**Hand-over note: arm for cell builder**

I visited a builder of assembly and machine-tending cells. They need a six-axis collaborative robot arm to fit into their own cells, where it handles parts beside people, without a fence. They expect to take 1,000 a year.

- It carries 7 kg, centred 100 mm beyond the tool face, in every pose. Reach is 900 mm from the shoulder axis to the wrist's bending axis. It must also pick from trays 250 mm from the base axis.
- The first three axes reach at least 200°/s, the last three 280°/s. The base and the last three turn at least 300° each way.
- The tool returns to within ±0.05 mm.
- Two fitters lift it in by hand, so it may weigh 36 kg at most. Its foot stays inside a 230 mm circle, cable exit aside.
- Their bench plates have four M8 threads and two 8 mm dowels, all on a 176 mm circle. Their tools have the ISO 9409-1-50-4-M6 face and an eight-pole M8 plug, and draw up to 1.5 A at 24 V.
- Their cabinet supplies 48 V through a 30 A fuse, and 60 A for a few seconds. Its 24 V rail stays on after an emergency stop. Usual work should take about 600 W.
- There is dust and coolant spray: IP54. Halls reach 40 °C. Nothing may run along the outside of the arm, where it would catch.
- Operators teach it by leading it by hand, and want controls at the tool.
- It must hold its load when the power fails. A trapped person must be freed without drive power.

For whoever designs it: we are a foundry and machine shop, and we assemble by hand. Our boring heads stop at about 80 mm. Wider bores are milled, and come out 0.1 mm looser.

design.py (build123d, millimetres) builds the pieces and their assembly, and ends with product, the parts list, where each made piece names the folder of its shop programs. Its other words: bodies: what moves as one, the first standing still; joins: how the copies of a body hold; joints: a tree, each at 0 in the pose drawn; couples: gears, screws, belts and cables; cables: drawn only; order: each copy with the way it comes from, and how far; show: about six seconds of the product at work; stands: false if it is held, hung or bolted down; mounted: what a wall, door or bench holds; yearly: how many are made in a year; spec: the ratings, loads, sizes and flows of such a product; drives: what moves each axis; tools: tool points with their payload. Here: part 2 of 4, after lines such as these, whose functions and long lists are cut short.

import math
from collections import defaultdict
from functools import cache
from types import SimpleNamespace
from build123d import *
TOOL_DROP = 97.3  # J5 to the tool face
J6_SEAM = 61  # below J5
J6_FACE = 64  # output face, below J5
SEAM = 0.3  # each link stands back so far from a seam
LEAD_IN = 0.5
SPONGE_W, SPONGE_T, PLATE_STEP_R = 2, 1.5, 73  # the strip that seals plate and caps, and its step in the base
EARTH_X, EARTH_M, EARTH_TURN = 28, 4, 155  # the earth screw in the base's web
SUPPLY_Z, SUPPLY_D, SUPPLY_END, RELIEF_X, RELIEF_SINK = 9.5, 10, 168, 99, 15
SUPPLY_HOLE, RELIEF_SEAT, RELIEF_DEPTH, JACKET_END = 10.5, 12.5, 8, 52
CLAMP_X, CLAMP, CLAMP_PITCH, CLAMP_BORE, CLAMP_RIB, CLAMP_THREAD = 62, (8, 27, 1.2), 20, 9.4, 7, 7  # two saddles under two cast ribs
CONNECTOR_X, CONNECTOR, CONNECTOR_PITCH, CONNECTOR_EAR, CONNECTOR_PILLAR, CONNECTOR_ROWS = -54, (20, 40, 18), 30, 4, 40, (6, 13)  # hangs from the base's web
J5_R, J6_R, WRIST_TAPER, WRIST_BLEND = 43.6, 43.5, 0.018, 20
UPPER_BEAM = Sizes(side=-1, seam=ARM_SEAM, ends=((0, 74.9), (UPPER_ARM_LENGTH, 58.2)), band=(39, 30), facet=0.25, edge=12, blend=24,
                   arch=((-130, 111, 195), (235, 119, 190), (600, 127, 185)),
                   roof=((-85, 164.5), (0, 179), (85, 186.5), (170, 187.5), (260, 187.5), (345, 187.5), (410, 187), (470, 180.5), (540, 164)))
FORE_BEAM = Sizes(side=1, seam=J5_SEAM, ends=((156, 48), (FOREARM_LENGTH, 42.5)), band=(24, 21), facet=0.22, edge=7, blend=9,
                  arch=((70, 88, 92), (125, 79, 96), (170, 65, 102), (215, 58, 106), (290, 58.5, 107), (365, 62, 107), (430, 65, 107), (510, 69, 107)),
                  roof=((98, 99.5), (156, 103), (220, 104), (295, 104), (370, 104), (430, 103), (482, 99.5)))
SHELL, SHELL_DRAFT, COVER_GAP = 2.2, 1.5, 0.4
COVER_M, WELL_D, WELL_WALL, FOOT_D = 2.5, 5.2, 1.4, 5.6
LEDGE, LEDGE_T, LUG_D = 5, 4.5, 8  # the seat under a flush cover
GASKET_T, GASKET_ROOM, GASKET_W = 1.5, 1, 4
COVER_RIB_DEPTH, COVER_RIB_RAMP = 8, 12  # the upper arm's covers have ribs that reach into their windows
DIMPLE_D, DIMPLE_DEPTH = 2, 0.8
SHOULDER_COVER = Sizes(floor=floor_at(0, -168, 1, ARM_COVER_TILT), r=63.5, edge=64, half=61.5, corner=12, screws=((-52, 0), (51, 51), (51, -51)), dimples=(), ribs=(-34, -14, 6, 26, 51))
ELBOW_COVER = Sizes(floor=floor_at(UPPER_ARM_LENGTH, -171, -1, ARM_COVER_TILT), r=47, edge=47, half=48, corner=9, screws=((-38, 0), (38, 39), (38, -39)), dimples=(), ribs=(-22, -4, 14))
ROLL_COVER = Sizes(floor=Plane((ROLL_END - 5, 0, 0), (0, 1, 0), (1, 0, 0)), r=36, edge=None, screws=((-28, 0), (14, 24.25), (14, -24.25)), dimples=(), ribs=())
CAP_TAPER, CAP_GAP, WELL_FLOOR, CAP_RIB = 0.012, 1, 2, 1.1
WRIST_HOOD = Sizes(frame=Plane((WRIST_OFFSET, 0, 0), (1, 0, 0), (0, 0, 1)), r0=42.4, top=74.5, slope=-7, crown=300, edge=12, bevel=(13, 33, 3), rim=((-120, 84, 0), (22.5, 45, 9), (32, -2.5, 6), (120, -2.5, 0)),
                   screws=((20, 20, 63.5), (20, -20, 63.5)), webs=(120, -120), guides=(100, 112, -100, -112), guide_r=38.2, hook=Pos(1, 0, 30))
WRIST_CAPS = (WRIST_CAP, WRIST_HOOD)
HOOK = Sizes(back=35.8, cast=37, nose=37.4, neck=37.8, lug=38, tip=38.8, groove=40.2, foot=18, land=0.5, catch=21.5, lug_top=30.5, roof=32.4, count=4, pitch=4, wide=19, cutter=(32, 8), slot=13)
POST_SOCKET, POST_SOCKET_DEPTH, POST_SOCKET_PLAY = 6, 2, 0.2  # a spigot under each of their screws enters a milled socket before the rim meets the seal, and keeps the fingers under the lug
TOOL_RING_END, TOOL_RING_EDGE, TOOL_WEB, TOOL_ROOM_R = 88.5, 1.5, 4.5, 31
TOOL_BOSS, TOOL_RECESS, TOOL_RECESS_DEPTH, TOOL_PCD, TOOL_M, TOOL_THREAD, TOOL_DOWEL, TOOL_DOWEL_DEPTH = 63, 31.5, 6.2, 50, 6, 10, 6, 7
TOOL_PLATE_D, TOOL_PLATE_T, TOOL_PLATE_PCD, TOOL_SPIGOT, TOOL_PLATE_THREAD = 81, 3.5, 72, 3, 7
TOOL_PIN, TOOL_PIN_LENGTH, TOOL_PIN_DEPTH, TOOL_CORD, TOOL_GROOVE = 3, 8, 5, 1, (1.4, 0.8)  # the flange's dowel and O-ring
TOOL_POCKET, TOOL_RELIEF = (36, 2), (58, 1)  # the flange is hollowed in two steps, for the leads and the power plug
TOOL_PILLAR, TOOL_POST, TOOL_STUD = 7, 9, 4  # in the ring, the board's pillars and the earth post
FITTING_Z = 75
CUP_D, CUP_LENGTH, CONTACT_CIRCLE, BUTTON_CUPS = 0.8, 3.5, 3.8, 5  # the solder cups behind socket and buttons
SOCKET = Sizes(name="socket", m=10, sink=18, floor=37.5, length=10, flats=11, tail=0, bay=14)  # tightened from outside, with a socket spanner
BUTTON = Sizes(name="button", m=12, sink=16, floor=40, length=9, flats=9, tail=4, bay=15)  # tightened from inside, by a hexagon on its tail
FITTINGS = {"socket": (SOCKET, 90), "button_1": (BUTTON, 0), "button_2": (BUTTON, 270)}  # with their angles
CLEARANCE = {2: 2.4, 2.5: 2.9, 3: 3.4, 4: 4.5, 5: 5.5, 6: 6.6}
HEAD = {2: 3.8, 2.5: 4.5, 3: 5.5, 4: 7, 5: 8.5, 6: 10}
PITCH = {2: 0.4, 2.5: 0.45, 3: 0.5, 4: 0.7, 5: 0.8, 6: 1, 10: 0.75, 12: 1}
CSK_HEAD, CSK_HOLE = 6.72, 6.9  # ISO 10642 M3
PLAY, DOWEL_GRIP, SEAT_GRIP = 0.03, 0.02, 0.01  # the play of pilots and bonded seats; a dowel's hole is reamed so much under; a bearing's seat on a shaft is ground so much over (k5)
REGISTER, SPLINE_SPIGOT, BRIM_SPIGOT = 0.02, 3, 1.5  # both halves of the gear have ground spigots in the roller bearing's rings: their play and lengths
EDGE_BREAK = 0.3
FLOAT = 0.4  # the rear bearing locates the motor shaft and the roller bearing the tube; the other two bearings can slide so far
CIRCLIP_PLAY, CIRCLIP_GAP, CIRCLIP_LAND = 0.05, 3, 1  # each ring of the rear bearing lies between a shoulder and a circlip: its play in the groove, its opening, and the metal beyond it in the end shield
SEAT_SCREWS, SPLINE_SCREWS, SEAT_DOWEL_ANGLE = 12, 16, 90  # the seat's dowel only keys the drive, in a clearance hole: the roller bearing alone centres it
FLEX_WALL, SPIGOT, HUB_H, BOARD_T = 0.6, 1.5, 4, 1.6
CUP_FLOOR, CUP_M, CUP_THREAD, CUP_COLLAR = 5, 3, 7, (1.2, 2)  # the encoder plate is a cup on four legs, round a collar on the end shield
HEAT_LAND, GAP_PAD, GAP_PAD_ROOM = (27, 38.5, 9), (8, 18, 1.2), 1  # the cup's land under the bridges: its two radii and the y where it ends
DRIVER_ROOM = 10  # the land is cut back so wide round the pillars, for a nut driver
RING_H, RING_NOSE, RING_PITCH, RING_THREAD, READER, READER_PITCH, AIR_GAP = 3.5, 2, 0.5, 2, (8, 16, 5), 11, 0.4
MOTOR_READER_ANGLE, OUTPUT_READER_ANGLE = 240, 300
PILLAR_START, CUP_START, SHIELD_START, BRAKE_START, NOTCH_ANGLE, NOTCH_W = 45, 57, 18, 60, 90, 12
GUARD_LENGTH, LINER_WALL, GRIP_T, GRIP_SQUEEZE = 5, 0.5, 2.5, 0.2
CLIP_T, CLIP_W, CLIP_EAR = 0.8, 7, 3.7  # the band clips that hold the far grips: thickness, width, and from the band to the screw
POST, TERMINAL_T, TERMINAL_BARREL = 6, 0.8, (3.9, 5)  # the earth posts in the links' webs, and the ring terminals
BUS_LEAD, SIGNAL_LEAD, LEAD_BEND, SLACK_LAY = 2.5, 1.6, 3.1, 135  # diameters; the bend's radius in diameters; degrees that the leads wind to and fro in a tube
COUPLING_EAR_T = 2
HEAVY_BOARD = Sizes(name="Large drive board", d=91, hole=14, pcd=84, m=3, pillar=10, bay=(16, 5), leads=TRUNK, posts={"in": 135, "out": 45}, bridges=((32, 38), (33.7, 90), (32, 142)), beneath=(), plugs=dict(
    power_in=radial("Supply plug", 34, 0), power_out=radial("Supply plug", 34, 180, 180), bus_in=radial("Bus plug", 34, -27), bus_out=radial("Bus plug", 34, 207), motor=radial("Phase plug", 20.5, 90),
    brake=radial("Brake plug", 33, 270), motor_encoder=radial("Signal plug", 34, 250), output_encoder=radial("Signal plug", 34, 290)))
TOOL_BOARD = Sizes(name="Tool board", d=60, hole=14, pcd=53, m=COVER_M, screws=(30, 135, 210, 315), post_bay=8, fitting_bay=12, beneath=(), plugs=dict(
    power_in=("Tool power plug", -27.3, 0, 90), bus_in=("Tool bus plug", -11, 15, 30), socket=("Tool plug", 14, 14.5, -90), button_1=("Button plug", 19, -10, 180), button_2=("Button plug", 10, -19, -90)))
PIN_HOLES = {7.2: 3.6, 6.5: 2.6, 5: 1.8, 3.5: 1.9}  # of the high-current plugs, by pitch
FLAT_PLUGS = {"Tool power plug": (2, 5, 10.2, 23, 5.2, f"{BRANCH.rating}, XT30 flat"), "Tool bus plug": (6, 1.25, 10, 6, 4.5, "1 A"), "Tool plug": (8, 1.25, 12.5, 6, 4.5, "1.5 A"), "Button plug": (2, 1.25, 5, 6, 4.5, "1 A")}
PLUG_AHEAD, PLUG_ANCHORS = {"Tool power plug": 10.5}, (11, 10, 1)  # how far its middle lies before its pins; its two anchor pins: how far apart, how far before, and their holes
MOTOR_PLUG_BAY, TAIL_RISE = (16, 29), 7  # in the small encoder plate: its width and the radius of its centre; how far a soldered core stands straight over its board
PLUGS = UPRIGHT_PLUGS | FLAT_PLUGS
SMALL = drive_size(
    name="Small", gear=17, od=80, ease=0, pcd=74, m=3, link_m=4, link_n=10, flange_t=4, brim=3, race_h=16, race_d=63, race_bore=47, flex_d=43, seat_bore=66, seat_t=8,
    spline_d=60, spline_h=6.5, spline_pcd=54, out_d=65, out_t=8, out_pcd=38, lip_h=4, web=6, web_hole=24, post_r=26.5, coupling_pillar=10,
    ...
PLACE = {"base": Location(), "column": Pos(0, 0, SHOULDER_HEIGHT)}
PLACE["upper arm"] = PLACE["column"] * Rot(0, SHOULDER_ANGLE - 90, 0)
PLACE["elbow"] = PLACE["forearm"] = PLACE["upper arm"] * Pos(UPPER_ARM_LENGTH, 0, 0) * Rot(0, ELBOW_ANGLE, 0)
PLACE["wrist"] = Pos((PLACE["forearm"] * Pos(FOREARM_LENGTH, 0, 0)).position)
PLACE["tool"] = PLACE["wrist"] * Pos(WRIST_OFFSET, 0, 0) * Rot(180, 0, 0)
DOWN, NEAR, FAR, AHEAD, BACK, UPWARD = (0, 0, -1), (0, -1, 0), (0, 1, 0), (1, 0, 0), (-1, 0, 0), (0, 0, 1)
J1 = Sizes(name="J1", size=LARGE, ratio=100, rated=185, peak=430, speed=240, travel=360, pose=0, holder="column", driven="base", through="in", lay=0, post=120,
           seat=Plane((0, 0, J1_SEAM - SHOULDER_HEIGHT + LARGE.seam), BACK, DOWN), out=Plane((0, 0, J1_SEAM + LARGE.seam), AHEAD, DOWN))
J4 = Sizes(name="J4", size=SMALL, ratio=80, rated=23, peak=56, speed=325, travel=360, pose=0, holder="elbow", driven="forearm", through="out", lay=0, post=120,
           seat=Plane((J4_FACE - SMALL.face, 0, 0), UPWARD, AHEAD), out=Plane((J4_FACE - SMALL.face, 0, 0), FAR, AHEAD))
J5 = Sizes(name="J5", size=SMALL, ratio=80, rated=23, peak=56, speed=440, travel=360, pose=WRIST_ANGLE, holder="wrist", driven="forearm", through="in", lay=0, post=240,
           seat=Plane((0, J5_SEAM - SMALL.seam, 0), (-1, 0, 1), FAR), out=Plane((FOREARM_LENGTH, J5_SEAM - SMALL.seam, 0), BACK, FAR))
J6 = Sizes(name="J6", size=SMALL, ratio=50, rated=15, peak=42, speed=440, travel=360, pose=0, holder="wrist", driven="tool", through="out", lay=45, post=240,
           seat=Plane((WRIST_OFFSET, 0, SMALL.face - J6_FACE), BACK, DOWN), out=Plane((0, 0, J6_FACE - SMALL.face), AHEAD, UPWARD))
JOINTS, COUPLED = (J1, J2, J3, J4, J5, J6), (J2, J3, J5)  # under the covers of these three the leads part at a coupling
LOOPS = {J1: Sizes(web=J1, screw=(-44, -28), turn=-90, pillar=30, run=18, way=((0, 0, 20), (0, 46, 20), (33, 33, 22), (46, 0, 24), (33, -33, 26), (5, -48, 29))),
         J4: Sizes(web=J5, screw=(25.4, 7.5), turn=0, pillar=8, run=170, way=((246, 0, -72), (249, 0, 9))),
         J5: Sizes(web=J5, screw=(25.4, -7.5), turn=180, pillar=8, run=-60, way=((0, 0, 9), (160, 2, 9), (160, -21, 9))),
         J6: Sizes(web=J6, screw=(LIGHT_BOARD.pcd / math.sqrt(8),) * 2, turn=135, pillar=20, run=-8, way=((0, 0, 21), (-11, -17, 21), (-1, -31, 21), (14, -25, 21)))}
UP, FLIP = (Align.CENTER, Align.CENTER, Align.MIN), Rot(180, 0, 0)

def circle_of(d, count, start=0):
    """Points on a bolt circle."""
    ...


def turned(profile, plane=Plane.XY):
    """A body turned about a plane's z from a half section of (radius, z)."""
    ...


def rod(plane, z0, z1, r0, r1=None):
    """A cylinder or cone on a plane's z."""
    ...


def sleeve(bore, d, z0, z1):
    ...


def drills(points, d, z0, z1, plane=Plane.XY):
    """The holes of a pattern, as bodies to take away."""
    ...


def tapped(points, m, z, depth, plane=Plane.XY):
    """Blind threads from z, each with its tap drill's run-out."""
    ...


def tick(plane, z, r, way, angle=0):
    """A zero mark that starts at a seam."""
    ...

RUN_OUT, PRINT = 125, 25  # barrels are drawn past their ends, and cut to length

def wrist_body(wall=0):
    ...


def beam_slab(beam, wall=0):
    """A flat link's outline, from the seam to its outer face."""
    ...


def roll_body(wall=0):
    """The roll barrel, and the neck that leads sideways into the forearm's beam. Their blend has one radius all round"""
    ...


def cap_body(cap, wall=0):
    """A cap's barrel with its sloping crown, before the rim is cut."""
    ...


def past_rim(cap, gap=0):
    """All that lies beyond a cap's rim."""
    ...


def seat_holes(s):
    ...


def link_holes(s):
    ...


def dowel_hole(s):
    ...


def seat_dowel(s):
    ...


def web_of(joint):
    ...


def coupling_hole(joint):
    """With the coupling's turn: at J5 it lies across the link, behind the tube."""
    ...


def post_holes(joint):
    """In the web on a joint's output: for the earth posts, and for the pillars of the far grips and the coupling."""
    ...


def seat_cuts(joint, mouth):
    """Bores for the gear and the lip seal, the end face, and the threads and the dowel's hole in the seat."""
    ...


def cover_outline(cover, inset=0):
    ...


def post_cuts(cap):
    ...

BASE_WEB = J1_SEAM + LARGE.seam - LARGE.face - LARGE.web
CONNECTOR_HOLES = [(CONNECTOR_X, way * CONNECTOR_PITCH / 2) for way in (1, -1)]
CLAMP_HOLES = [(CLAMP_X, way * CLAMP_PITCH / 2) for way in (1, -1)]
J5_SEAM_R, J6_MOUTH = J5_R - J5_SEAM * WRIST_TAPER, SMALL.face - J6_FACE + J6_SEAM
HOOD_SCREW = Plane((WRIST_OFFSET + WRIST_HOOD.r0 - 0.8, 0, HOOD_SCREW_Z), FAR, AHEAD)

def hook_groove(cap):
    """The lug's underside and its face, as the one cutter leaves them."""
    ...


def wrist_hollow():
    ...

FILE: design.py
def make_wrist_housing():
    with BuildPart() as wrist:
        add(wrist_body())
        add(wrist_hollow(), mode=Mode.SUBTRACT)
        add(seat_cuts(J5, SMALL.seam) + seat_cuts(J6, J6_MOUTH), mode=Mode.SUBTRACT)
        add(rod(HOOD_SCREW, -8, 0, COVER_M / 2), mode=Mode.SUBTRACT)
        for cap in WRIST_CAPS:
            add([hook_groove(cap), *post_cuts(cap)], mode=Mode.SUBTRACT)
        add(tick(J6.seat, J6_MOUTH - SEAM, J6_R, -1, 180), mode=Mode.SUBTRACT)
        add(tick(J5.seat, SMALL.seam - SEAM, J5_SEAM_R, -1, 315), mode=Mode.SUBTRACT)
    return wrist.part


# ================================================================ covers and caps
def well_wall(x, y, z, top):
    """The tube round a sunk screw, from its floor at z."""
    r = WELL_D / 2 + WELL_WALL
    return rod(Plane((x, y, 0)), z, top, r, r + (top - z) * CAP_TAPER)


def well(x, y, z, top):
    """The room for a sunk screw whose head lies WELL_FLOOR above z."""
    hole, head = CLEARANCE[COVER_M] / 2, z + WELL_FLOOR
    return turned([(0, z - 3), (hole, z - 3), (hole, head), (WELL_D / 2, head), (WELL_D / 2 + (top - head) * CAP_TAPER, top), (0, top)], Plane((x, y, 0)))


def drafted(cover, inset, z0, z1):
    """A cover's outline, leaning in from z0 to z1."""
    lean = math.tan(math.radians(SHELL_DRAFT))
    with BuildPart() as prism:
        loft([Pos(0, 0, z) * cover_outline(cover, inset + lean * (z - GASKET_ROOM)) for z in (z0, z1)], ruled=True)
    return prism.part


def cover_skin(cover, wall=0):
    """The link's outer face, as the cover lies in it."""
    skin = roll_body(wall) if cover is ROLL_COVER else beam_slab(UPPER_BEAM if cover in (SHOULDER_COVER, ELBOW_COVER) else FORE_BEAM, wall)
    return cover.floor.location.inverse() * skin


@cache
def cover_room(cover):
    with BuildPart() as room:
        add(drafted(cover, SHELL, -2, 20))
        add(cover_skin(cover, SHELL), mode=Mode.INTERSECT)
        for x, y in cover.screws:
            add([well_wall(x, y, GASKET_ROOM - 0.2, 20), rod(Plane((x, y, 0)), 0, GASKET_ROOM, FOOT_D / 2)], mode=Mode.SUBTRACT)
    return room.part


def cover_holes(cover):
    """The screws' wells, and the small pits of the forearm's covers."""
    crown = lambda x, y: max(p.Z for p, _ in cover_skin(cover).find_intersection_points(Axis((x, y, 0), UPWARD)))
    return [well(x, y, 0, 22) for x, y in cover.screws] + [drills([(x, y)], DIMPLE_D, crown(x, y) - DIMPLE_DEPTH, 22)[0] for x, y in cover.dimples]


def cover_ribs(cover):
    """Two ribs from screw to screw, and cross ribs that carry the rim between them; all rise clear of the ledge and its lugs."""
    (x0, _), (x1, y1), _ = cover.screws
    lines = [((x0, 0), (x1, way * y1)) for way in (1, -1)] + [((x, -cover.r), (x, cover.r)) for x in cover.ribs]
    with BuildPart() as room:
        loft([Pos(0, 0, z) * cover_outline(cover, inset) for inset, z in ((LEDGE + COVER_RIB_RAMP, -COVER_RIB_DEPTH), (LEDGE, GASKET_T))], ruled=True)
        add(drafted(cover, SHELL / 2, GASKET_T, 20))
        add(cover_skin(cover, SHELL / 2), mode=Mode.INTERSECT)
        add([rod(Plane((x, y, 0)), -COVER_RIB_DEPTH, GASKET_ROOM, LUG_D / 2 + COVER_RIB_RAMP, LUG_D / 2) for x, y in cover.screws], mode=Mode.SUBTRACT)
    with BuildPart() as ribs:
        for a, b in lines:
            way, high = Vector(b) - Vector(a), COVER_RIB_DEPTH + 20
            add(Pos(*a, -COVER_RIB_DEPTH) * Rot(0, 0, math.degrees(math.atan2(way.Y, way.X))) * rib([(0, 0), (way.length, 0), (way.length, high), (0, high)]))
        add(room.part, mode=Mode.INTERSECT)
    return ribs.part


@cache
def make_cover(cover):
    with BuildPart() as shell:
        add(drafted(cover, 0, GASKET_ROOM, 21))
        add(cover_skin(cover), mode=Mode.INTERSECT)
        add([rod(Plane((x, y, 0)), 0, GASKET_ROOM + 0.5, FOOT_D / 2 + 0.5) for x, y in cover.screws] + [rod(Plane((x, y, 0)), GASKET_ROOM - 0.3, GASKET_ROOM + 0.5, WELL_D / 2 + WELL_WALL + 0.2) for x, y in cover.screws])
        add(cover_room(cover), mode=Mode.SUBTRACT)
        if cover.ribs:
            add(cover_ribs(cover))
        add(cover_holes(cover), mode=Mode.SUBTRACT)
    return shell.part


def make_gasket(cover):
    with BuildPart() as gasket:
        with BuildSketch():
            add(cover_outline(cover))
            add(cover_outline(cover, GASKET_W), mode=Mode.SUBTRACT)
        extrude(amount=GASKET_T)
    return gasket.part


def rim_height(cap, x):
    (x0, z0, _), (x1, z1, _) = next(pair for pair in zip(cap.rim, cap.rim[1:]) if pair[1][0] >= x)
    return z0 + (z1 - z0) * (x - x0) / (x1 - x0)


def rib(outline):
    """An upright rib from its outline in x and z; it thickens upward."""
    high, foot = max(z for _, z in outline), CAP_RIB / 2
    with BuildPart() as web:
        with BuildSketch(Plane.XZ):
            Polygon(*outline, align=None)
        extrude(amount=SHELL, both=True)
        with BuildSketch(Plane.YZ.offset(-1)):
            Polygon((-foot, -1), (foot, -1), (foot + high * CAP_TAPER, high + 1), (-foot - high * CAP_TAPER, high + 1), align=None)
        extrude(amount=2 * RUN_OUT, mode=Mode.INTERSECT)
    return web.part


@cache
def cap_inside(cap):
    """What stands in a cap: the tubes round its screws, tied to the wall where they are near it, and the wrist caps' spigots, locating ribs and fingers."""
    inside = []
    for x, y, z in cap.screws:
        inside.append(well_wall(x, y, z, RUN_OUT))
        if cap.r0 - math.hypot(x, y) < 13:
            inside.append(Pos(x, y, z + 3) * Rot(0, 0, math.degrees(math.atan2(y, x))) * rib([(0, 0), (14, 0), (14, 30), (0, 30)]))
    if cap in WRIST_CAPS:
        r, tip = (POST_SOCKET - POST_SOCKET_PLAY) / 2, 0.2 - POST_SOCKET_DEPTH
        inside += [turned([(0, 0), (r, 0), (r - 0.02, tip + 0.8), (r - 0.8, tip), (0, tip)], Plane(screw)) for screw in cap.screws]
        r = cap.guide_r
        for angle in cap.guides:
            rim = rim_height(cap, r * math.cos(math.radians(angle)))
            inside.append(Pos(0, 0, rim - 3) * Rot(0, 0, angle) * rib([(r - 4, 0), (r - 0.5, 0), (r, 1.5), (r, 5), (cap.r0, 5), (cap.r0, 38), (r - 8, 38)]))
        high = 45
        hook = [(HOOK.back, HOOK.foot), (HOOK.nose, HOOK.foot), (HOOK.tip, HOOK.catch - HOOK.land), (HOOK.tip, HOOK.catch), (HOOK.neck, HOOK.catch), (HOOK.neck, HOOK.roof),
                (HOOK.tip, HOOK.roof), (HOOK.tip + high * CAP_TAPER, HOOK.foot + high), (HOOK.back - high * CAP_TAPER, HOOK.foot + high)]
        comb = [HOOK.pitch * (k - (HOOK.count - 1) / 2) for k in range(HOOK.count)]
        inside += [cap.hook * Pos(0, y, HOOK.foot) * Rot(0, 0, 180) * rib([(x, z - HOOK.foot) for x, z in hook]) for y in comb]
    return inside


def skirt_hole():
    seat = Plane(WRIST_HOOD.frame.location.inverse() * HOOD_SCREW.location)
    return turned([(0, -3), (CLEARANCE[COVER_M] / 2, -3), (CLEARANCE[COVER_M] / 2, 0), (3, 0), (3, PRINT), (0, PRINT)], seat)


@cache
def make_cap(cap):
    with BuildPart() as shell:
        add(cap_body(cap))
        add(past_rim(cap, CAP_GAP), mode=Mode.INTERSECT)
        add(cap_body(cap, SHELL), mode=Mode.SUBTRACT)
        add([feature & cap_body(cap, SHELL / 2) for feature in cap_inside(cap)])
        add([well(x, y, z, RUN_OUT) for x, y, z in cap.screws], mode=Mode.SUBTRACT)
        if cap is WRIST_HOOD:
            add(skirt_hole(), mode=Mode.SUBTRACT)
    return shell.part


def make_cap_seal(cap):
    """Sponge strip on the housing's rim, at its free height: the cap squeezes it by a third."""
    with BuildPart() as strip:
        add(cap_body(cap, 0.1))
        add(cap_body(cap, 0.1 + SPONGE_W), mode=Mode.SUBTRACT)
        add(past_rim(cap), mode=Mode.INTERSECT)
        add(past_rim(cap, SPONGE_T), mode=Mode.SUBTRACT)
    return strip.part


# ================================================================ tool end
TOOL_PLATE_Z = TOOL_RING_END - TOOL_PLATE_T
TOOL_PLATE_HOLES, TOOL_HOLES, TOOL_DOWEL_HOLE = circle_of(TOOL_PLATE_PCD, 8, 22.5), circle_of(TOOL_PCD, 4, 45), circle_of(TOOL_PCD, 1)
TOOL_BOARD_HOLES = [circle_of(TOOL_BOARD.pcd, 1, angle)[0] for angle in TOOL_BOARD.screws]
TOOL_PIN_HOLE, TOOL_GROOVE_Z = circle_of(TOOL_PLATE_PCD, 1, 180), TOOL_PLATE_Z - TOOL_GROOVE[1]

TOOL_PILOT = SMALL.out_d + 2 * PLAY
TOOL_RING_PROFILE = [(SMALL.web_hole / 2, J6_FACE), (TOOL_PILOT / 2, J6_FACE), (TOOL_PILOT / 2, J6_SEAM + SEAM + LEAD_IN), (TOOL_PILOT / 2 + LEAD_IN, J6_SEAM + SEAM),
                     (J6_R - LEAD_IN, J6_SEAM + SEAM), (J6_R, J6_SEAM + SEAM + LEAD_IN), (J6_R, TOOL_RING_END - TOOL_RING_EDGE), (J6_R - TOOL_RING_EDGE, TOOL_RING_END),
                     (TOOL_PLATE_D / 2 + 0.1, TOOL_RING_END), (TOOL_PLATE_D / 2 + 0.1, TOOL_PLATE_Z), (TOOL_ROOM_R + TOOL_GROOVE[0], TOOL_PLATE_Z), (TOOL_ROOM_R + TOOL_GROOVE[0], TOOL_GROOVE_Z),
                     (TOOL_ROOM_R, TOOL_GROOVE_Z), (TOOL_ROOM_R, J6_FACE + TOOL_WEB), (SMALL.web_hole / 2, J6_FACE + TOOL_WEB)]
SPIGOT_Z = TOOL_PLATE_Z - TOOL_SPIGOT
TOOL_BOARD_Z = J6_FACE + TOOL_WEB + TOOL_PILLAR
TOOL_FLANGE_PROFILE = [(0, SPIGOT_Z + TOOL_POCKET[1]), (TOOL_POCKET[0] / 2, SPIGOT_Z + TOOL_POCKET[1]), (TOOL_POCKET[0] / 2, SPIGOT_Z + TOOL_RELIEF[1]),
                       (TOOL_RELIEF[0] / 2, SPIGOT_Z + TOOL_RELIEF[1]), (TOOL_RELIEF[0] / 2, SPIGOT_Z), (TOOL_ROOM_R - PLAY / 2 - LEAD_IN, SPIGOT_Z),
                       (TOOL_ROOM_R - PLAY / 2, SPIGOT_Z + LEAD_IN), (TOOL_ROOM_R - PLAY / 2, TOOL_PLATE_Z), (TOOL_PLATE_D / 2, TOOL_PLATE_Z), (TOOL_PLATE_D / 2, TOOL_RING_END),
                       (TOOL_BOSS / 2, TOOL_RING_END), (TOOL_BOSS / 2, TOOL_DROP - 1), (TOOL_BOSS / 2 - 1, TOOL_DROP), (TOOL_RECESS / 2 + 1, TOOL_DROP), (TOOL_RECESS / 2, TOOL_DROP - 1),
                       (TOOL_RECESS / 2, TOOL_DROP - TOOL_RECESS_DEPTH), (0, TOOL_DROP - TOOL_RECESS_DEPTH)]


def fitting_plane(angle, floor):
    way = Vector(*circle_of(2, 1, angle)[0])
    return Plane(way * floor + Vector(0, 0, FITTING_Z), UPWARD, way)


def make_tool_ring():
    s = SMALL
    with BuildPart() as ring:
        add(turned(TOOL_RING_PROFILE))
        for holes, d in ((link_holes(s), CLEARANCE[s.link_m]), (dowel_hole(s), s.m), (post_holes(J6), 3), (TOOL_BOARD_HOLES, TOOL_BOARD.m)):
            add(drills(holes, d, J6_FACE, J6_FACE + TOOL_WEB), mode=Mode.SUBTRACT)
        add(tapped(TOOL_PLATE_HOLES, 3, TOOL_PLATE_Z, -TOOL_PLATE_THREAD) + drills(TOOL_PIN_HOLE, TOOL_PIN - DOWEL_GRIP, TOOL_PLATE_Z, TOOL_PLATE_Z - TOOL_PIN_DEPTH), mode=Mode.SUBTRACT)
        for fitting, angle in FITTINGS.values():
            floor = fitting_plane(angle, fitting.floor)
            add([rod(floor, 0, 10, fitting.sink / 2), rod(floor, -12, 0, fitting.m / 2)], mode=Mode.SUBTRACT)
        add(tick(Plane.XY, J6_SEAM + SEAM, J6_R, 1), mode=Mode.SUBTRACT)
    return ring.part


def make_tool_flange():
    with BuildPart() as flange:
        add(turned(TOOL_FLANGE_PROFILE))
        add(tapped(TOOL_HOLES, TOOL_M, TOOL_DROP, -TOOL_THREAD) + drills(TOOL_DOWEL_HOLE, TOOL_DOWEL, TOOL_DROP, TOOL_DROP - TOOL_DOWEL_DEPTH), mode=Mode.SUBTRACT)
        add(drills(TOOL_PIN_HOLE, TOOL_PIN, TOOL_PLATE_Z, TOOL_RING_END), mode=Mode.SUBTRACT)
        with Locations(*[(x, y, TOOL_RING_END) for x, y in TOOL_PLATE_HOLES]):
            CounterSinkHole(CLEARANCE[3] / 2, CSK_HOLE / 2, depth=TOOL_PLATE_T, counter_sink_angle=90)
    return flange.part


# ================================================================ pieces of a drive, each in the drive's frame
def hold_holes(s):
    return circle_of(s.pcd, 2)


def spline_holes(s):
    return circle_of(s.spline_pcd, SPLINE_SCREWS)


def cam_holes(s):
    return circle_of(s.cam_pcd, s.cam_n, 45)


def shield_holes(s):
    return circle_of(s.shield_pcd, 4, SHIELD_START)


def pillar_holes(s):
    return circle_of(s.board.pcd, 4, PILLAR_START)


def land_pillars(s):
    return [(x, y) for x, y in pillar_holes(s) if y > HEAT_LAND[2]]


def cup_holes(s):
    return circle_of(s.board.pcd, 4, CUP_START)


def brake_holes(s):
    return circle_of(s.brake_pcd, 3, BRAKE_START)


def reader_holes(s):
    return [tuple(Vector(s.reader_r, way * READER_PITCH / 2).rotate(Axis.Z, angle))[:2] for angle in (MOTOR_READER_ANGLE, OUTPUT_READER_ANGLE) for way in (1, -1)]


def notch_centre(s):
    """The inner end of the way for the motor's leads."""
    return circle_of(s.stator_d - 2, 1, NOTCH_ANGLE)[0]


def bay(x, y, d):
    """A round-ended notch from x, y out through the rim."""
    with BuildSketch() as slot:
        SlotCenterPoint((x * 1.5, y * 1.5), (x, y), d)
    return slot.sketch


def bays(board):
    """The x, y and width of each bay in a board's rim."""
    if board is TOOL_BOARD:
        return [(*post_holes(J6)[0], board.post_bay), *[(*circle_of(2 * fitting.bay + board.fitting_bay, 1, angle)[0], board.fitting_bay) for fitting, angle in FITTINGS.values()]]
    d, depth = board.bay
    return [(x, y, d) for x, y in circle_of(board.d + d - 2 * depth, 1 if board.beneath else 2, NOTCH_ANGLE)]


def plate_bays(s):
    """The encoder plate's lie under those of its board, which is face down."""
    wide, r = MOTOR_PLUG_BAY
    return [(x, -y, d) for x, y, d in bays(s.board)] + [(0, r, wide)] * len(s.board.beneath)


def motor_housing_profile(s):
    """Its flange stays clear of the link's bore: the roller bearing alone pilots the drive."""
    seal, top, rim, pilot, bore = s.seal[1] / 2, s.flange_t + SPIGOT, s.od / 2 - 0.3, (s.race_d - PLAY) / 2, s.stator_d / 2 + 0.025
    return [(s.collar_d / 2 + 1, 0), (s.collar_d / 2 + 1, SPIGOT), (seal, SPIGOT), (seal, top - LEAD_IN), (seal + LEAD_IN, top), (pilot - 0.3, top), (pilot, top - 0.3), (pilot, s.flange_t),
            (rim, s.flange_t), (rim, LEAD_IN), (rim - LEAD_IN, 0), (s.housing_d / 2, 0), (s.housing_d / 2, s.housing_end), (bore + LEAD_IN, s.housing_end), (bore, s.housing_end + LEAD_IN),
            (bore, s.stack_top), (s.stator_d / 2 - 1, s.stack_top), (s.stator_d / 2 - 1, 0)]


def shield_thread(s):
    return s.screws["shield"] - (s.housing_end - s.shield_end) + 1.5


@cache
def make_motor_housing(s):
    with BuildPart() as housing:
        add(turned(motor_housing_profile(s)))
        add(drills(seat_holes(s), CLEARANCE[s.m], 0, s.flange_t) + drills(hold_holes(s), s.m, 0, s.flange_t), mode=Mode.SUBTRACT)
        add(drills(seat_dowel(s), s.m - DOWEL_GRIP, 0, s.flange_t), mode=Mode.SUBTRACT)
        add(tapped(shield_holes(s), s.board.m, s.housing_end, shield_thread(s)), mode=Mode.SUBTRACT)
    return housing.part


def end_shield_profile(s):
    """Its collar centres the brake inside and the encoder plate outside; its boss carries the bearing's circlip."""
    d = s.rear_bearing[1]
    seat, boss, spigot = (d + PLAY) / 2, d / 2 + 3.5, s.stator_d / 2
    outer, inner, collar = (s.cup_bore - PLAY) / 2, s.brake_d / 2 + 0.05, s.shield_end - CUP_COLLAR[1]
    return [(d / 2 - 1, s.shield_end), (d / 2 - 1, s.bearing_z), (seat, s.bearing_z), (seat, s.shield_top - EDGE_BREAK), (seat + EDGE_BREAK, s.shield_top),
            (boss - EDGE_BREAK, s.shield_top), (boss, s.shield_top - EDGE_BREAK), (boss, s.shield_z), (spigot - 0.3, s.shield_z),
            (spigot, s.shield_z - 0.3), (spigot, s.housing_end), (s.shield_d / 2, s.housing_end), (s.shield_d / 2, s.shield_end + LEAD_IN), (s.shield_d / 2 - LEAD_IN, s.shield_end),
            (outer, s.shield_end), (outer, collar + EDGE_BREAK), (outer - EDGE_BREAK, collar), (inner + EDGE_BREAK, collar), (inner, collar + EDGE_BREAK), (inner, s.shield_end)]


@cache
def make_end_shield(s):
    with BuildPart() as shield:
        add(turned(end_shield_profile(s)))
        add(rod(Plane.XY, s.shield_z, s.shield_z + s.groove_w, s.grooves[1] / 2), mode=Mode.SUBTRACT)
        for holes, d in ((shield_holes(s), CLEARANCE[s.board.m]), (brake_holes(s), s.board.m), (cup_holes(s), CUP_M)):
            add(drills(holes, d, s.shield_end, s.shield_z), mode=Mode.SUBTRACT)
        extrude(bay(*notch_centre(s), NOTCH_W), amount=s.plate_z, mode=Mode.SUBTRACT)
    return shield.part


def shaft_levels(s):
    """Along the motor shaft: the rotor's two ends, the end of the brake's seat, the shaft's end, and the top of the seal's land."""
    return s.stack_top + 2, s.stack_top - s.stack - 2.5, s.plate_z + 1 + RING_H, s.plate_z + 1, s.flange_t + SPIGOT + 2.5


def motor_shaft_profile(s):
    rotor_top, rotor_end, brake_end, end, land = shaft_levels(s)
    bore, nose, collar, rotor, rear = s.shaft_bore / 2, (s.front_bearing[0] + SEAT_GRIP) / 2, s.collar_d / 2, (s.rotor_bore - PLAY) / 2, (s.rear_bearing[0] + SEAT_GRIP) / 2
    waist, hub, ring, step = s.front_bearing[0] / 2 + 0.5, s.rear_bearing[0] / 2 - 0.25, (s.front_bearing[0] - PLAY) / 2, s.rear_bearing[0] / 2 + 1
    top, journal_end = s.spline_top + s.front_bearing[2] - 0.5, s.shield_end - 0.5
    return [(bore, top), (nose - 0.3, top), (nose, top - 0.3), (nose, s.cam_z), (collar - LEAD_IN, s.cam_z), (collar, s.cam_z - LEAD_IN), (collar, s.cam_z - s.collar_h),
            (waist, s.cam_z - s.collar_h), (waist, land), (collar - LEAD_IN, land), (collar, land - LEAD_IN),
            (collar, rotor_top + LEAD_IN), (collar - LEAD_IN, rotor_top), (rotor, rotor_top), (rotor, rotor_end + 0.3), (rotor - 0.3, rotor_end), (step, rotor_end), (step, s.shield_z),
            (rear, s.shield_z), (rear, journal_end), (hub, journal_end - 0.5), (hub, brake_end), (ring, brake_end), (ring, end + 0.3), (ring - 0.3, end), (bore, end)]


@cache
def make_motor_shaft(s):
    with BuildPart() as shaft:
        add(turned(motor_shaft_profile(s)))
        add(sleeve(s.grooves[0], s.collar_d, s.bearing_z - s.groove_w, s.bearing_z), mode=Mode.SUBTRACT)
        add(drills(cam_holes(s), s.cam_m, s.cam_z, s.cam_z - s.collar_h), mode=Mode.SUBTRACT)
        with Locations((0, 0, s.shield_end)), GridLocations(s.flats + 10, 0, 2, 1):  # two flats drive the brake's disc
            Box(10, s.collar_d, s.leg, align=(Align.CENTER, Align.CENTER, Align.MAX), mode=Mode.SUBTRACT)
    return shaft.part


def output_flange_profile(s):
    _, d, wide = s.front_bearing
    tube, rim, skirt, seat = s.tail_bearing[0] / 2, (s.out_d - PLAY) / 2, s.spline_d / 2 + PLAY / 2, s.spline_top + wide + FLOAT
    return [(tube, s.face + HUB_H), (tube + 3.5, s.face + HUB_H), (tube + 4, s.face + HUB_H - LEAD_IN), (tube + 4, s.face), (rim - LEAD_IN, s.face), (rim, s.face - LEAD_IN), (rim, s.lip_z - 0.5),
            (skirt + LEAD_IN, s.lip_z - 0.5), (skirt, s.lip_z), (skirt, s.spline_top), (d / 2 + LEAD_IN, s.spline_top), (d / 2, s.spline_top + LEAD_IN), (d / 2, seat),
            (tube, seat)]


def spline_head(s):
    return s.face - s.m - 0.5


@cache
def make_output_flange(s):
    with BuildPart() as flange:
        add(turned(output_flange_profile(s)))
        with Locations(*[(x, y, s.face) for x, y in spline_holes(s)]):
            CounterBoreHole(CLEARANCE[s.m] / 2, HEAD[s.m] / 2 + 0.25, s.face - spline_head(s), depth=s.out_t)
        add(drills(link_holes(s), s.link_m, s.spline_top, s.face) + drills(dowel_hole(s), s.m - DOWEL_GRIP, s.spline_top, s.face), mode=Mode.SUBTRACT)
    return flange.part


def cable_tube_profile(s):
    bore, seat, top, shoulder = s.tube_bore / 2, (s.tail_bearing[0] - PLAY) / 2, s.face + HUB_H, s.spline_top + s.front_bearing[2] + FLOAT
    body = s.tail_bearing[0] / 2 + 0.5
    return [(bore, top), (seat - 0.3, top), (seat, top - 0.3), (seat, shoulder), (body, shoulder), (body, s.plate_z), (seat, s.plate_z), (seat, s.tube_end + 0.3), (seat - 0.3, s.tube_end), (bore, s.tube_end)]


@cache
def make_cable_tube(s):
    with BuildPart() as tube:
        add(turned(cable_tube_profile(s)))
    return tube.part


def land_z(s):
    return s.board_z + GAP_PAD_ROOM


def encoder_plate_profile(s):
    """A cup over the brake. Under the large board it has a land, which leads the bridges' heat through its legs and the motor housing into the link."""
    _, d, wide = s.tail_bearing
    cup, rim, z, (inner, outer, _) = s.cup_bore / 2, s.board.d / 2, s.plate_z, HEAT_LAND
    land = [(outer, s.plate_end), (outer, land_z(s)), (inner, land_z(s)), (inner, s.plate_end)] if s.board is HEAVY_BOARD else []
    return [(d / 2 - 1, s.plate_end), (d / 2 - 1, z - wide - FLOAT), (d / 2, z - wide - FLOAT), (d / 2, z - EDGE_BREAK), (d / 2 + EDGE_BREAK, z), (cup, z), (cup, s.shield_end - EDGE_BREAK),
            (cup + EDGE_BREAK, s.shield_end), (rim, s.shield_end), (rim, s.plate_end), *land]


@cache
def make_encoder_plate(s):
    with BuildPart() as plate:
        add(turned(encoder_plate_profile(s)))
        with Locations((0, 0, s.plate_z)), PolarLocations(0, 2, angular_range=180):  # two slots leave four legs
            Box(2 * s.board.d, s.leg_gap, s.leg, align=UP, mode=Mode.SUBTRACT)
        with Locations((0, HEAT_LAND[2], s.plate_end)):
            Box(s.board.d, s.board.d, s.board.pillar, align=(Align.CENTER, Align.MAX, Align.MAX), mode=Mode.SUBTRACT)
        if s.board is HEAVY_BOARD:
            add(drills(land_pillars(s), DRIVER_ROOM, s.plate_end, land_z(s)), mode=Mode.SUBTRACT)
        for x, y, d in plate_bays(s):
            extrude(Pos(0, 0, s.plate_end) * bay(x, y, d), amount=CUP_FLOOR, mode=Mode.SUBTRACT)
        add(drills(reader_holes(s), 2, s.plate_z, s.plate_end), mode=Mode.SUBTRACT)
        add(drills(cup_holes(s), CLEARANCE[CUP_M], s.shield_end, s.plate_end) + tapped(pillar_holes(s), s.board.m, s.plate_end, CUP_THREAD), mode=Mode.SUBTRACT)
    return plate.part


def board_holes(board):
    return TOOL_BOARD_HOLES if board is TOOL_BOARD else circle_of(board.pcd, 4, PILLAR_START)


def plug_place(board, use):
    _, x, y, turn = board.plugs[use]
    return Pos(x, y) * Rot(0, 0, turn) * (FLIP if use in board.beneath else Pos(0, 0, BOARD_T))


@cache
def make_board(board):
    with BuildPart() as bare:
        with BuildSketch():
            Circle(board.d / 2)
            Circle(board.hole / 2, mode=Mode.SUBTRACT)
            add([bay(*place) for place in bays(board)], mode=Mode.SUBTRACT)
            with Locations(*board_holes(board)):
                Circle(board.m / 2 + 0.1, mode=Mode.SUBTRACT)
            for kind, x, y, turn in board.plugs.values():
                poles, pitch, *_ = PLUGS[kind]
                if pitch in PIN_HOLES:
                    with Locations(Location((x, y), turn)), GridLocations(pitch, 1, poles, 1):
                        Circle(PIN_HOLES[pitch] / 2, mode=Mode.SUBTRACT)
        extrude(amount=BOARD_T)
    return bare.part


# ================================================================ bought parts
# The gears' teeth, the wave generators' oval, and the bearings' balls and rollers are left out
@cache
def make_flexspline(s):
    r, inner, top, rim = s.flex_d / 2, s.flex_d / 2 - FLEX_WALL, s.spline_top - 0.5, s.od / 2 - 0.2
    bore, spigot, tip = s.race_d / 2, (s.race_d - REGISTER) / 2 + BRIM_SPIGOT, s.brim_top + BRIM_SPIGOT
    with BuildPart() as hat:
        add(turned([(bore, s.flange_t), (rim, s.flange_t), (rim, s.brim_top), (spigot, s.brim_top), (spigot, tip - EDGE_BREAK), (spigot - EDGE_BREAK, tip), (bore, tip), (bore, s.brim_top),
                    (r, s.brim_top), (r, top), (inner, top), (inner, s.brim_top - FLEX_WALL), (bore, s.brim_top - FLEX_WALL)]))
        add(drills(seat_holes(s) + hold_holes(s), CLEARANCE[s.m], s.flange_t, s.brim_top), mode=Mode.SUBTRACT)
    return hat.part


@cache
def make_circular_spline(s):
    teeth, relief, spigot, tip = s.flex_d / 2 + 0.1, s.flex_d / 2 + 0.75, (s.race_bore - REGISTER) / 2, s.spline_z - SPLINE_SPIGOT
    with BuildPart() as spline:
        add(turned([(teeth, s.spline_top), (teeth, s.spline_z), (relief, s.spline_z - 0.5), (relief, tip), (spigot - EDGE_BREAK, tip), (spigot, tip + EDGE_BREAK), (spigot, s.spline_z),
                    (s.spline_d / 2, s.spline_z), (s.spline_d / 2, s.spline_top)]))
        add(drills(spline_holes(s), CLEARANCE[s.m], s.spline_z, s.spline_top), mode=Mode.SUBTRACT)
    return spline.part


def cam_head(s):
    return s.spline_top - 0.8 - s.cam_m


@cache
def make_wave_generator(s):
    bore, r, top = (s.front_bearing[0] + PLAY) / 2, s.flex_d / 2 - FLEX_WALL - 0.1, s.spline_top - 0.5
    balls = s.collar_d / 2 + 2
    with BuildPart() as cam:
        add(turned([(bore, s.cam_z), (balls, s.cam_z), (balls, s.cam_z + 2), (r, s.cam_z + 2), (r, top), (r - 1.2, top), (r - 1.2, top - 1), (balls + 1.2, top - 1), (balls + 1.2, top),
                    (bore + 0.7, top), (bore + 0.7, s.spline_top), (bore, s.spline_top)]))
        add(drills(cam_holes(s), CLEARANCE[s.cam_m], s.cam_z, top) + drills(cam_holes(s), HEAD[s.cam_m] + 0.3, cam_head(s), top), mode=Mode.SUBTRACT)
    return cam.part


def raceway(s, gap):
    """The line between the rings of the crossed roller bearing."""
    r, middle, roller = s.race_d / 2 - 1.5 + gap, s.brim_top + s.race_h / 2, s.race_h / 6
    return [(r, middle - roller), (r + roller, middle), (r, middle + roller)]


@cache
def make_roller_bearing_outer(s):
    line, rim, recess, floor = raceway(s, 0.03), (s.od - PLAY) / 2, s.race_d / 2 + BRIM_SPIGOT, s.brim_top + BRIM_SPIGOT + 0.5
    with BuildPart() as ring:
        add(turned([(line[0][0], floor), *line, (line[0][0], s.race_top), (rim, s.race_top), (rim, s.brim_top + LEAD_IN), (rim - LEAD_IN, s.brim_top), (recess, s.brim_top), (recess, floor)]))
        add(drills(seat_holes(s) + hold_holes(s), CLEARANCE[s.m], s.brim_top, s.race_top) + drills(hold_holes(s), HEAD[s.m] + 0.2, s.screws["hold"] + 0.5, s.race_top), mode=Mode.SUBTRACT)
    return ring.part


def race_thread(s):
    return s.spline_z - spline_head(s) + s.screws["spline"] + 2


@cache
def make_roller_bearing_inner(s):
    line = raceway(s, -0.03)
    with BuildPart() as ring:
        add(turned([(s.race_bore / 2, s.brim_top + 1), (line[0][0], s.brim_top + 1), *line, (line[0][0], s.spline_z), (s.race_bore / 2 + EDGE_BREAK, s.spline_z), (s.race_bore / 2, s.spline_z - EDGE_BREAK)]))
        add(drills(spline_holes(s), s.m, s.spline_z, s.spline_z - race_thread(s)), mode=Mode.SUBTRACT)
    return ring.part


@cache
def make_bearing_ring(size, outer):
    bore, d, wide = size
    way, middle, edge = (1, (bore + d) / 4, d / 2) if outer else (-1, (bore + d) / 4, bore / 2)
    land, race = middle + 0.3 * way, middle + 0.02 * way
    with BuildPart() as ring:
        add(turned([(edge, 0), (land, 0), (land, 0.5), (race, 0.5), (race, wide - 0.5), (land, wide - 0.5), (land, wide), (edge, wide)]))
    return ring.part


@cache
def make_circlip(s, outer):
    """As it sits in its groove. It has no lugs, so it clears the bearing's other ring."""
    thick, wide = s.circlip
    bore = s.grooves[1] - 2 * wide if outer else s.grooves[0]
    with BuildPart() as clip:
        add(sleeve(bore, bore + 2 * wide, 0, thick))
        Box(CIRCLIP_GAP, bore, thick, align=(Align.CENTER, Align.MAX, Align.MIN), mode=Mode.SUBTRACT)
    return clip.part


@cache
def make_lip_seal(bore, d, wide):
    r, rim, case = bore / 2, d / 2, min(1.5, (d - bore) / 6)
    with BuildPart() as seal:
        add(turned([(rim, 0), (rim, wide), (r + 0.5, wide), (r - 0.1, wide * 0.4), (r + 0.5, wide * 0.2), (r + case, wide * 0.2), (r + case, wide - case), (rim - case, wide - case), (rim - case, 0)]))
    return seal.part


@cache
def make_stator(s):
    with BuildPart() as stack:
        add(sleeve(s.gap_d, s.stator_d, s.stack_top - s.stack, s.stack_top))
        with Locations((0, 0, s.stack_top - s.stack / 2)), PolarLocations(s.gap_d / 2, 18):
            Box(2.4, 1.2, s.stack, mode=Mode.SUBTRACT)  # slot mouths
    return stack.part


@cache
def make_windings(s):
    inner, outer, ease = s.gap_d / 2 + 1.3, s.stator_d / 2 - 2, 0.3 * s.coil_h
    with BuildPart() as coils:
        for z, way in ((s.stack_top, 1), (s.stack_top - s.stack, -1)):
            end = z + way * s.coil_h
            add(turned([(inner, z), (outer, z), (outer, end - way * ease), (outer - ease, end), (inner + ease, end), (inner, end - way * ease)]))
    return coils.part


@cache
def make_rotor(s):
    r = s.gap_d / 2 - 0.6
    with BuildPart() as rotor:
        add(sleeve(s.rotor_bore, 2 * r, s.stack_top - s.stack - 2, s.stack_top + 2))
        with Locations((0, 0, s.stack_top - s.stack / 2)), PolarLocations(r, 20):
            Box(3, 0.5, s.stack + 4, mode=Mode.SUBTRACT)  # between the magnets
    return rotor.part


def brake_levels(s):
    """The disc's two faces and its diameter."""
    return s.shield_end - 1.6, s.shield_end - 4, s.brake_pcd - 7


@cache
def make_brake_body(s):
    """Pressure plate, spacer sleeves, armature and coil."""
    bore, z = s.rear_bearing[0] + 1, s.shield_end
    front, back, _ = brake_levels(s)
    with BuildPart() as body:
        add([sleeve(bore, s.brake_d, front + 0.12, z), sleeve(bore, s.brake_d, back - 2, back - 0.12), sleeve(bore, s.brake_d, z - s.brake_h, back - 2.2)])
        add(drills(brake_holes(s), s.board.m + 2.5, z, z - s.brake_h))
        add(drills(brake_holes(s), s.board.m + 0.2, z, z - s.brake_h), mode=Mode.SUBTRACT)
    return body.part


@cache
def make_brake_disc(s):
    front, back, d = brake_levels(s)
    with BuildPart() as disc:
        Cylinder(d / 2, front - back, align=UP)
        with BuildSketch():
            Circle(s.rear_bearing[0] / 2 - 0.22)
            Rectangle(s.flats + 0.06, d, mode=Mode.INTERSECT)
        extrude(amount=front - back, mode=Mode.SUBTRACT)
    return disc.part


@cache
def make_encoder_ring(bore, d, nose=0):
    """Screwed on with a pin spanner and a medium threadlocker, which the spanner breaks; the plain end of its bore centres it. With a nose, it clamps a bearing's inner ring."""
    with BuildPart() as ring:
        add(turned([(bore / 2, 0), (d / 2, 0), (d / 2, RING_H), (d / 2 - 2, RING_H), (d / 2 - 2, 1.5), (bore / 2 + 2, 1.5), (bore / 2 + 2, RING_H), (bore / 2, RING_H)]))
        if nose:
            add(sleeve(bore, bore + 2.3, RING_H, RING_H + nose))
        add(drills(circle_of((bore + d) / 2, 2), 2, 0, RING_H), mode=Mode.SUBTRACT)
    return ring.part


@cache
def make_encoder_reader():
    with BuildPart() as reader:
        Box(*READER, align=UP)
        with Locations((0, 0, READER[2])), GridLocations(0, READER_PITCH, 1, 2):
            CounterBoreHole(1.1, 2.05, 2.5)
    return reader.part


@cache
def make_cable_guard(s, stem=GUARD_LENGTH):
    bore = s.tube_bore / 2
    with BuildPart() as bush:
        add(turned([(bore - 0.7, -stem), (bore + 0.1, -stem), (bore + 0.1, 0), (s.tail_bearing[0] / 2, 0), (s.tail_bearing[0] / 2, 1), (bore + 0.3, 1.5), (bore - 0.7, 0.5)]))
    return bush.part


def grip_holes(leads, through="in"):
    """The places of plus, minus, bus and earth in a grip."""
    return [circle_of(leads.circle, 1, angle)[0] for angle in ((90, 0, 270, 180) if through == "in" else (90, 180, 270, 0))]


@cache
def make_grip(leads, bore, stem):
    """A rubber plug that holds the four leads, each in a hole of its own. Its slits are left out"""
    with BuildPart() as grip:
        add(turned([(0, -stem), (bore / 2 - 0.2, -stem), (bore / 2 + 0.1, 0.5 - stem), (bore / 2 + 0.1, 0), (bore / 2 + 1, 0), (bore / 2 + 1, GRIP_T), (0, GRIP_T)]))
        for hole, d in zip(grip_holes(leads), (leads.earth, leads.earth, BUS_LEAD, leads.earth)):
            add(drills([hole], d - GRIP_SQUEEZE, -stem, GRIP_T), mode=Mode.SUBTRACT)
    return grip.part


def clip_reach(bore):
    return bore / 2 + CLIP_T + CLIP_EAR


@cache
def make_grip_clip(bore):
    """A band round a grip, about the screw that draws its two ends together; they are drawn as one"""
    band = Plane((0, clip_reach(bore), CLIP_T), FAR, AHEAD)
    with BuildPart() as clip:
        Cylinder(CLIP_W / 2, 2 * CLIP_T, align=UP)
        Box(CLIP_W, clip_reach(bore), 2 * CLIP_T, align=(Align.CENTER, Align.MIN, Align.MIN))
        add(rod(band, -CLIP_W / 2, CLIP_W / 2, bore / 2 + CLIP_T))
        add(rod(band, -CLIP_W / 2, CLIP_W / 2, bore / 2), mode=Mode.SUBTRACT)
        Hole(1.6)
    return clip.part


def make_gap_pad():
    with BuildPart() as pad:
        Box(*GAP_PAD, align=UP)
    return pad.part


@cache
def make_tube_liner(s):
    with BuildPart() as liner:
        add(sleeve(s.tube_bore - 0.1 - 2 * LINER_WALL, s.tube_bore - 0.1, s.tube_end + GUARD_LENGTH, s.face + HUB_H - GUARD_LENGTH))
    return liner.part


PILLAR_FLATS = {2.5: 5, 3: 5.5}


def pillar_thread(length):
    return min(length - 1.2, 8)


@cache
def make_pillar(m, length, stud):
    with BuildPart() as pillar:
        with BuildSketch():
            RegularPolygon(PILLAR_FLATS[m] / 2, 6, major_radius=False, rotation=30)
        extrude(amount=length)
        Cylinder(m / 2, stud, align=(Align.CENTER, Align.CENTER, Align.MAX))
        with Locations((0, 0, length)):
            Hole(m / 2, pillar_thread(length))
    return pillar.part


@cache
def make_screw(standard, m, length):
    r = m / 2
    head = {"ISO4762": [(r, 0), (HEAD[m] / 2, 0), (HEAD[m] / 2, 0.9 * m), (HEAD[m] / 2 - 0.1 * m, m), (0, m)],
            "ISO7380": [(r, 0), (0.94 * m, 0), (0.94 * m, 0.15 * m), (0.5 * m, 0.55 * m), (0, 0.55 * m)],
            "ISO10642": [(r, r - CSK_HEAD / 2), (CSK_HEAD / 2, 0), (0, 0)]}[standard]
    with BuildPart() as screw:
        add(turned([(0, -length), (r, -length), *head]))
        with BuildSketch(Plane.XY.offset(head[-1][1])):
            RegularPolygon((0.4 if standard == "ISO4762" else 0.31) * m, 6, major_radius=False)
        extrude(amount=-0.5 * m, mode=Mode.SUBTRACT)
    return screw.part


@cache
def make_dowel(d, length):
    with BuildPart() as pin:
        Cylinder(d / 2, length, align=UP)
        chamfer(pin.edges().filter_by(GeomType.CIRCLE), 0.1 * d)
    return pin.part


@cache
def make_plug(kind):
    """A socket with its keyed plug in it, as one piece; only the socket is soldered"""
    _, _, length, width, height, _ = PLUGS[kind]
    with BuildPart() as plug:
        if kind in FLAT_PLUGS:
            middle = -PLUG_AHEAD.get(kind, 0)
            with Locations((0, middle + 0.15 * width)):
                Box(length, 0.7 * width, height, align=UP)
            with Locations((0, middle, 0.5)):
                Box(length - 1, width, height - 1, align=UP)
        else:
            Box(length, width, 0.6 * height, align=UP)
            Box(length - 1, width - 1, height, align=UP)
            with Locations((0, width / 2 - 0.5, 0)):
                Box(2, 1, height - 0.5, align=UP)  # key and latch
    return plug.part


@cache
def make_coupling(leads):
    """Both halves as one piece, about the screw in its ear"""
    (length, wide, high), (aside, along) = leads.coupling, leads.ear
    with BuildPart() as coupling:
        with Locations((-along, -aside)):
            Box(length / 2, wide, high, align=UP)
            with Locations((0, 0, 0.5)):
                Box(length, wide - 1, high - 1, align=UP)
        with BuildSketch():
            SlotCenterPoint((0, -2), (0, 0), 7)
        extrude(amount=COUPLING_EAR_T)
        Hole(1.6)
    return coupling.part


def make_bend_relief():
    with BuildPart() as relief:
        add(turned([(SUPPLY_D / 2, 0.5 - RELIEF_DEPTH), (RELIEF_SEAT / 2 + 0.25, 0.5 - RELIEF_DEPTH), (RELIEF_SEAT / 2 + 0.25, 0), (7.2, 0), (7.2, 8), (6, 28), (SUPPLY_D / 2, 28)]))
    return relief.part


def make_cable_clamp():
    """One of two saddles that squeeze the supply cable's jacket."""
    wide, length, thick = CLAMP
    with BuildPart() as saddle:
        with BuildSketch(Plane.YZ):
            Rectangle(length, 2 * thick)
            Circle(CLAMP_BORE / 2 + thick)
            Circle(CLAMP_BORE / 2, mode=Mode.SUBTRACT)
        extrude(amount=wide / 2, both=True)
        split(bisect_by=Plane.XY)
        add(drills([(0, y) for _, y in CLAMP_HOLES], CLEARANCE[3], 0, thick), mode=Mode.SUBTRACT)
    return saddle.part


def make_base_connector():
    """The arm's plug goes into one row, the supply cable's ferrules into the other; both are drawn with the block"""
    deep, wide, high = CONNECTOR
    with BuildPart() as block:
        Box(deep, wide, CONNECTOR_EAR, align=UP)
        Box(deep, CONNECTOR_PITCH - 7, high, align=UP)
        add(drills([(0, y) for _, y in CONNECTOR_HOLES], CLEARANCE[3], 0, CONNECTOR_EAR), mode=Mode.SUBTRACT)
    return block.part


def terminal_length(m):
    return m + 8

@cache
def make_terminal(m):
    (d, long), end = TERMINAL_BARREL, terminal_length(m)
    barrel = Plane((0, 0, d / 2), NEAR, AHEAD)
    with BuildPart() as terminal:
        Cylinder(m, TERMINAL_T, align=UP)
        Box(end - 1, 2.4, TERMINAL_T, align=(Align.MIN, Align.CENTER, Align.MIN))
        add(rod(barrel, end - long, end, d / 2))
        add(rod(barrel, end - long, end, d / 2 - TERMINAL_T - 0.05), mode=Mode.SUBTRACT)
        Hole(m / 2 + 0.1)
    return terminal.part


def make_flange_seal():
    with BuildPart() as ring:
        Torus(TOOL_ROOM_R + TOOL_CORD / 2, TOOL_CORD / 2)
    return ring.part


def make_tool_socket():
    r, contacts = SOCKET.m / 2, circle_of(CONTACT_CIRCLE, 7) + [(0, 0)]
    with BuildPart() as socket:
        with BuildSketch():
            RegularPolygon(SOCKET.flats / 2, 6, major_radius=False)
        extrude(amount=3)
        add(turned([(0, -SOCKET.length), (r, -SOCKET.length), (r, 5), (0, 5)]))
        add([sleeve(5.6, 8, -1, 5), rod(Plane.XY, 4, 5, 4), *drills(contacts, CUP_D, 2, 4)], mode=Mode.SUBTRACT)
        add(drills(contacts, CUP_D, -SOCKET.length, -SOCKET.length - CUP_LENGTH))
    return socket.part


@cache
def make_button():
    r = BUTTON.m / 2
    with BuildPart() as button:
        add(turned([(0, -BUTTON.length), (r, -BUTTON.length), (r, 0), (7, 0), (7, 2), (6.2, 3), (5, 3), (5, 2), (4.5, 2), (4.5, 3), (0, 3.4)]))
        with BuildSketch(Plane.XY.offset(-BUTTON.length)):
            RegularPolygon(BUTTON.flats / 2, 6, major_radius=False)
        extrude(amount=-BUTTON.tail)
        add(drills(circle_of(BUTTON_CUPS, 2, 90), CUP_D, -BUTTON.length - BUTTON.tail, -BUTTON.length - BUTTON.tail - CUP_LENGTH))
    return button.part


# ================================================================ pieces, their places, joins and order
PIECES, PLACES, JOINS, ORDER, COUPLES = {}, defaultdict(list), [], [], []
BODIES = {body: [] for body in (*PLACE, *(f"{joint.name} rotor" for joint in JOINTS))}
EARTH, BASE_CONNECTOR = Pos(EARTH_X, 0, BASE_WEB) * Rot(0, 0, EARTH_TURN) * FLIP, Pos(CONNECTOR_X, 0, BASE_WEB - 1 - CONNECTOR_PILLAR) * FLIP
BLUE, WHITE = "#2f2f45", "#ececec"


def made(name, material, finish):
    PIECES[name] = {"folder": name.lower().replace(" ", "_"), "material": material, "finish": finish}
    return name


def bought(name, sold_as, material=None, finish=None, grams=None, threads=None):
    given = {"bought": sold_as, "material": material, "finish": finish, "grams": grams, "threads": threads}
    PIECES[name] = {key: value for key, value in given.items() if value}
    return name


def thread(male, m, start, end, pitch=None):
    return {"male": male, "d": m, "pitch": pitch or PITCH[m], "from": start, "to": end}


def screw(m, length, standard="ISO4762"):
    """Set with threadlocker; the covers' and caps' have a nylon patch instead, which spares the plastic and seals the thread."""
    kind = {"ISO4762": "Screw", "ISO7380": "Button head screw", "ISO10642": "Countersunk screw"}[standard]
    return bought(f"{kind} M{m}x{length}", f"{standard} M{m}x{length}", finish="bright steel" if m == COVER_M else "blackened steel")


def pillar(m, length, stud=6):
    threads = [thread(True, m, (0, 0, 0), (0, 0, -stud)), thread(False, m, (0, 0, length), (0, 0, length - pillar_thread(length)))]
    return bought(f"Pillar M{m}x{length}", f"male-female hexagon standoff M{m} x {length} + {stud}, brass", "brass", "brass", round(0.018 * m * m * length, 1), threads)


def dowel(d, length):
    return bought(f"Dowel {d}x{length}", f"ISO2338 {d}x{length}")


def terminal(m):
    return bought({EARTH_M: "Earth terminal", 3: "Bonding terminal"}[m], f"uninsulated crimp ring terminal DIN 46234, {m}-2.5", "copper", "tin", 0.7)


def fit(piece, body, *places):
    """Sets copies of a piece on a body, and gives their names."""
    first = len(PLACES[piece]) + 1
    PLACES[piece] += places
    copies = [f"{piece}-{first + k}" for k in range(len(places))]
    BODIES[body] += copies
    return copies


def at(frame, points, z, turn=Location()):
    return [frame * Pos(x, y, z) * turn for x, y in points]


def join(a, b, how):
    JOINS.extend([one, b[0], how] for one in a)


def put(copies, way, travel):
    return {"put": copies, "from": tuple(round(v, 6) for v in way), "travel": travel}


def slid(copies, frame, aside):
    """Comes down a frame's z so far aside along its x, and slides home."""
    return {"put": copies, "path": [tuple(Plane(frame).x_dir * aside), tuple(z_of(frame) * 110)]}


def group(name, first, *steps):
    ORDER.append({"group": name, "steps": [{"put": first}, *steps]})
    return [f"@{name}"]


def z_of(frame):
    return Plane(frame).z_dir


def seat_of(joint):
    return PLACE[joint.holder] * joint.seat.location


def out_of(joint):
    return PLACE[joint.driven] * joint.out.location


def board_of(joint):
    return seat_of(joint) * Pos(0, 0, joint.size.board_z) * FLIP


def axis_of(joint):
    return {J1: Vector(UPWARD), J4: z_of(seat_of(J4)), J6: Vector(DOWN)}.get(joint, Vector(FAR))


def sense_of(joint):
    """1 if the output turns about the drive's z as the joint's angle grows, else -1."""
    links = list(PLACE)
    return round(axis_of(joint).dot(z_of(seat_of(joint)))) * (1 if links.index(joint.driven) > links.index(joint.holder) else -1)


def lay_of(joint, z, share):
    """The leads' pattern at a level of the drive, with a share of the joint's angle: so they lie untwisted in the middle of the travel."""
    return seat_of(joint) * Pos(0, 0, z) * Rot(0, 0, joint.lay + share * sense_of(joint) * joint.pose)


def web_top(joint):
    s = joint.size
    return out_of(joint) * Pos(0, 0, s.face + (TOOL_WEB if joint is J6 else s.web + 1))


def earth_posts(joint):
    """The feet of the two posts between which an earth lead bridges a joint, with x toward its lead: one in place of a board's screw, one in a web of the driven link."""
    s, angle, web = joint.size, joint.size.board.posts[joint.through], web_of(joint)
    return (board_of(joint) * Rot(0, 0, -angle) * Pos(s.board.pcd / 2, 0, BOARD_T) * Rot(0, 0, 180),
            web_top(web) * Rot(0, 0, joint.post) * Pos(s.post_r, 0) * Rot(0, 0, -joint.post if web is J5 else 180))


def coupling_of(joint):
    hole, turn = coupling_hole(joint)
    return web_top(joint) * Pos(*hole, joint.size.coupling_pillar) * Rot(0, 0, turn)


def deck_of(joint):
    """The face on which a joint's far grip stands."""
    return board_of(joint) * Pos(0, 0, BOARD_T) if joint is J6 else web_top(web_of(joint))


def clip_of(joint):
    loop = LOOPS[joint]
    return deck_of(joint) * Pos(*loop.screw, loop.pillar) * Rot(0, 0, loop.turn)


def loose_way(joint, x=0, y=0):
    """The corners of a lead's loose length, from x, y in the open guard to the far face of its grip. It keeps its side of the bundle through each bend."""
    s, loop = joint.size, LOOPS[joint]
    mouth = lay_of(joint, s.board_z - BOARD_T, 0) if joint is J6 else lay_of(joint, s.face + HUB_H, 1)
    ends = [clip_of(joint) * Pos(run, clip_reach(s.tube_bore), CLIP_T) for run in (loop.run, -math.copysign(CLIP_W / 2 + GRIP_T, loop.run))]
    middle = [place.position for place in (mouth, *[deck_of(joint) * Pos(corner) for corner in loop.way], *ends)]
    ways, corners = [(b - a).normalized() for a, b in zip(middle, middle[1:])], [(mouth * Pos(x, y)).position]
    for corner, before, after in zip(middle[1:], ways, ways[1:] + ways[-1:]):
        corners.append(corners[-1] + before * ((corner - corners[-1]).dot(before + after) / before.dot(before + after)))
    return corners
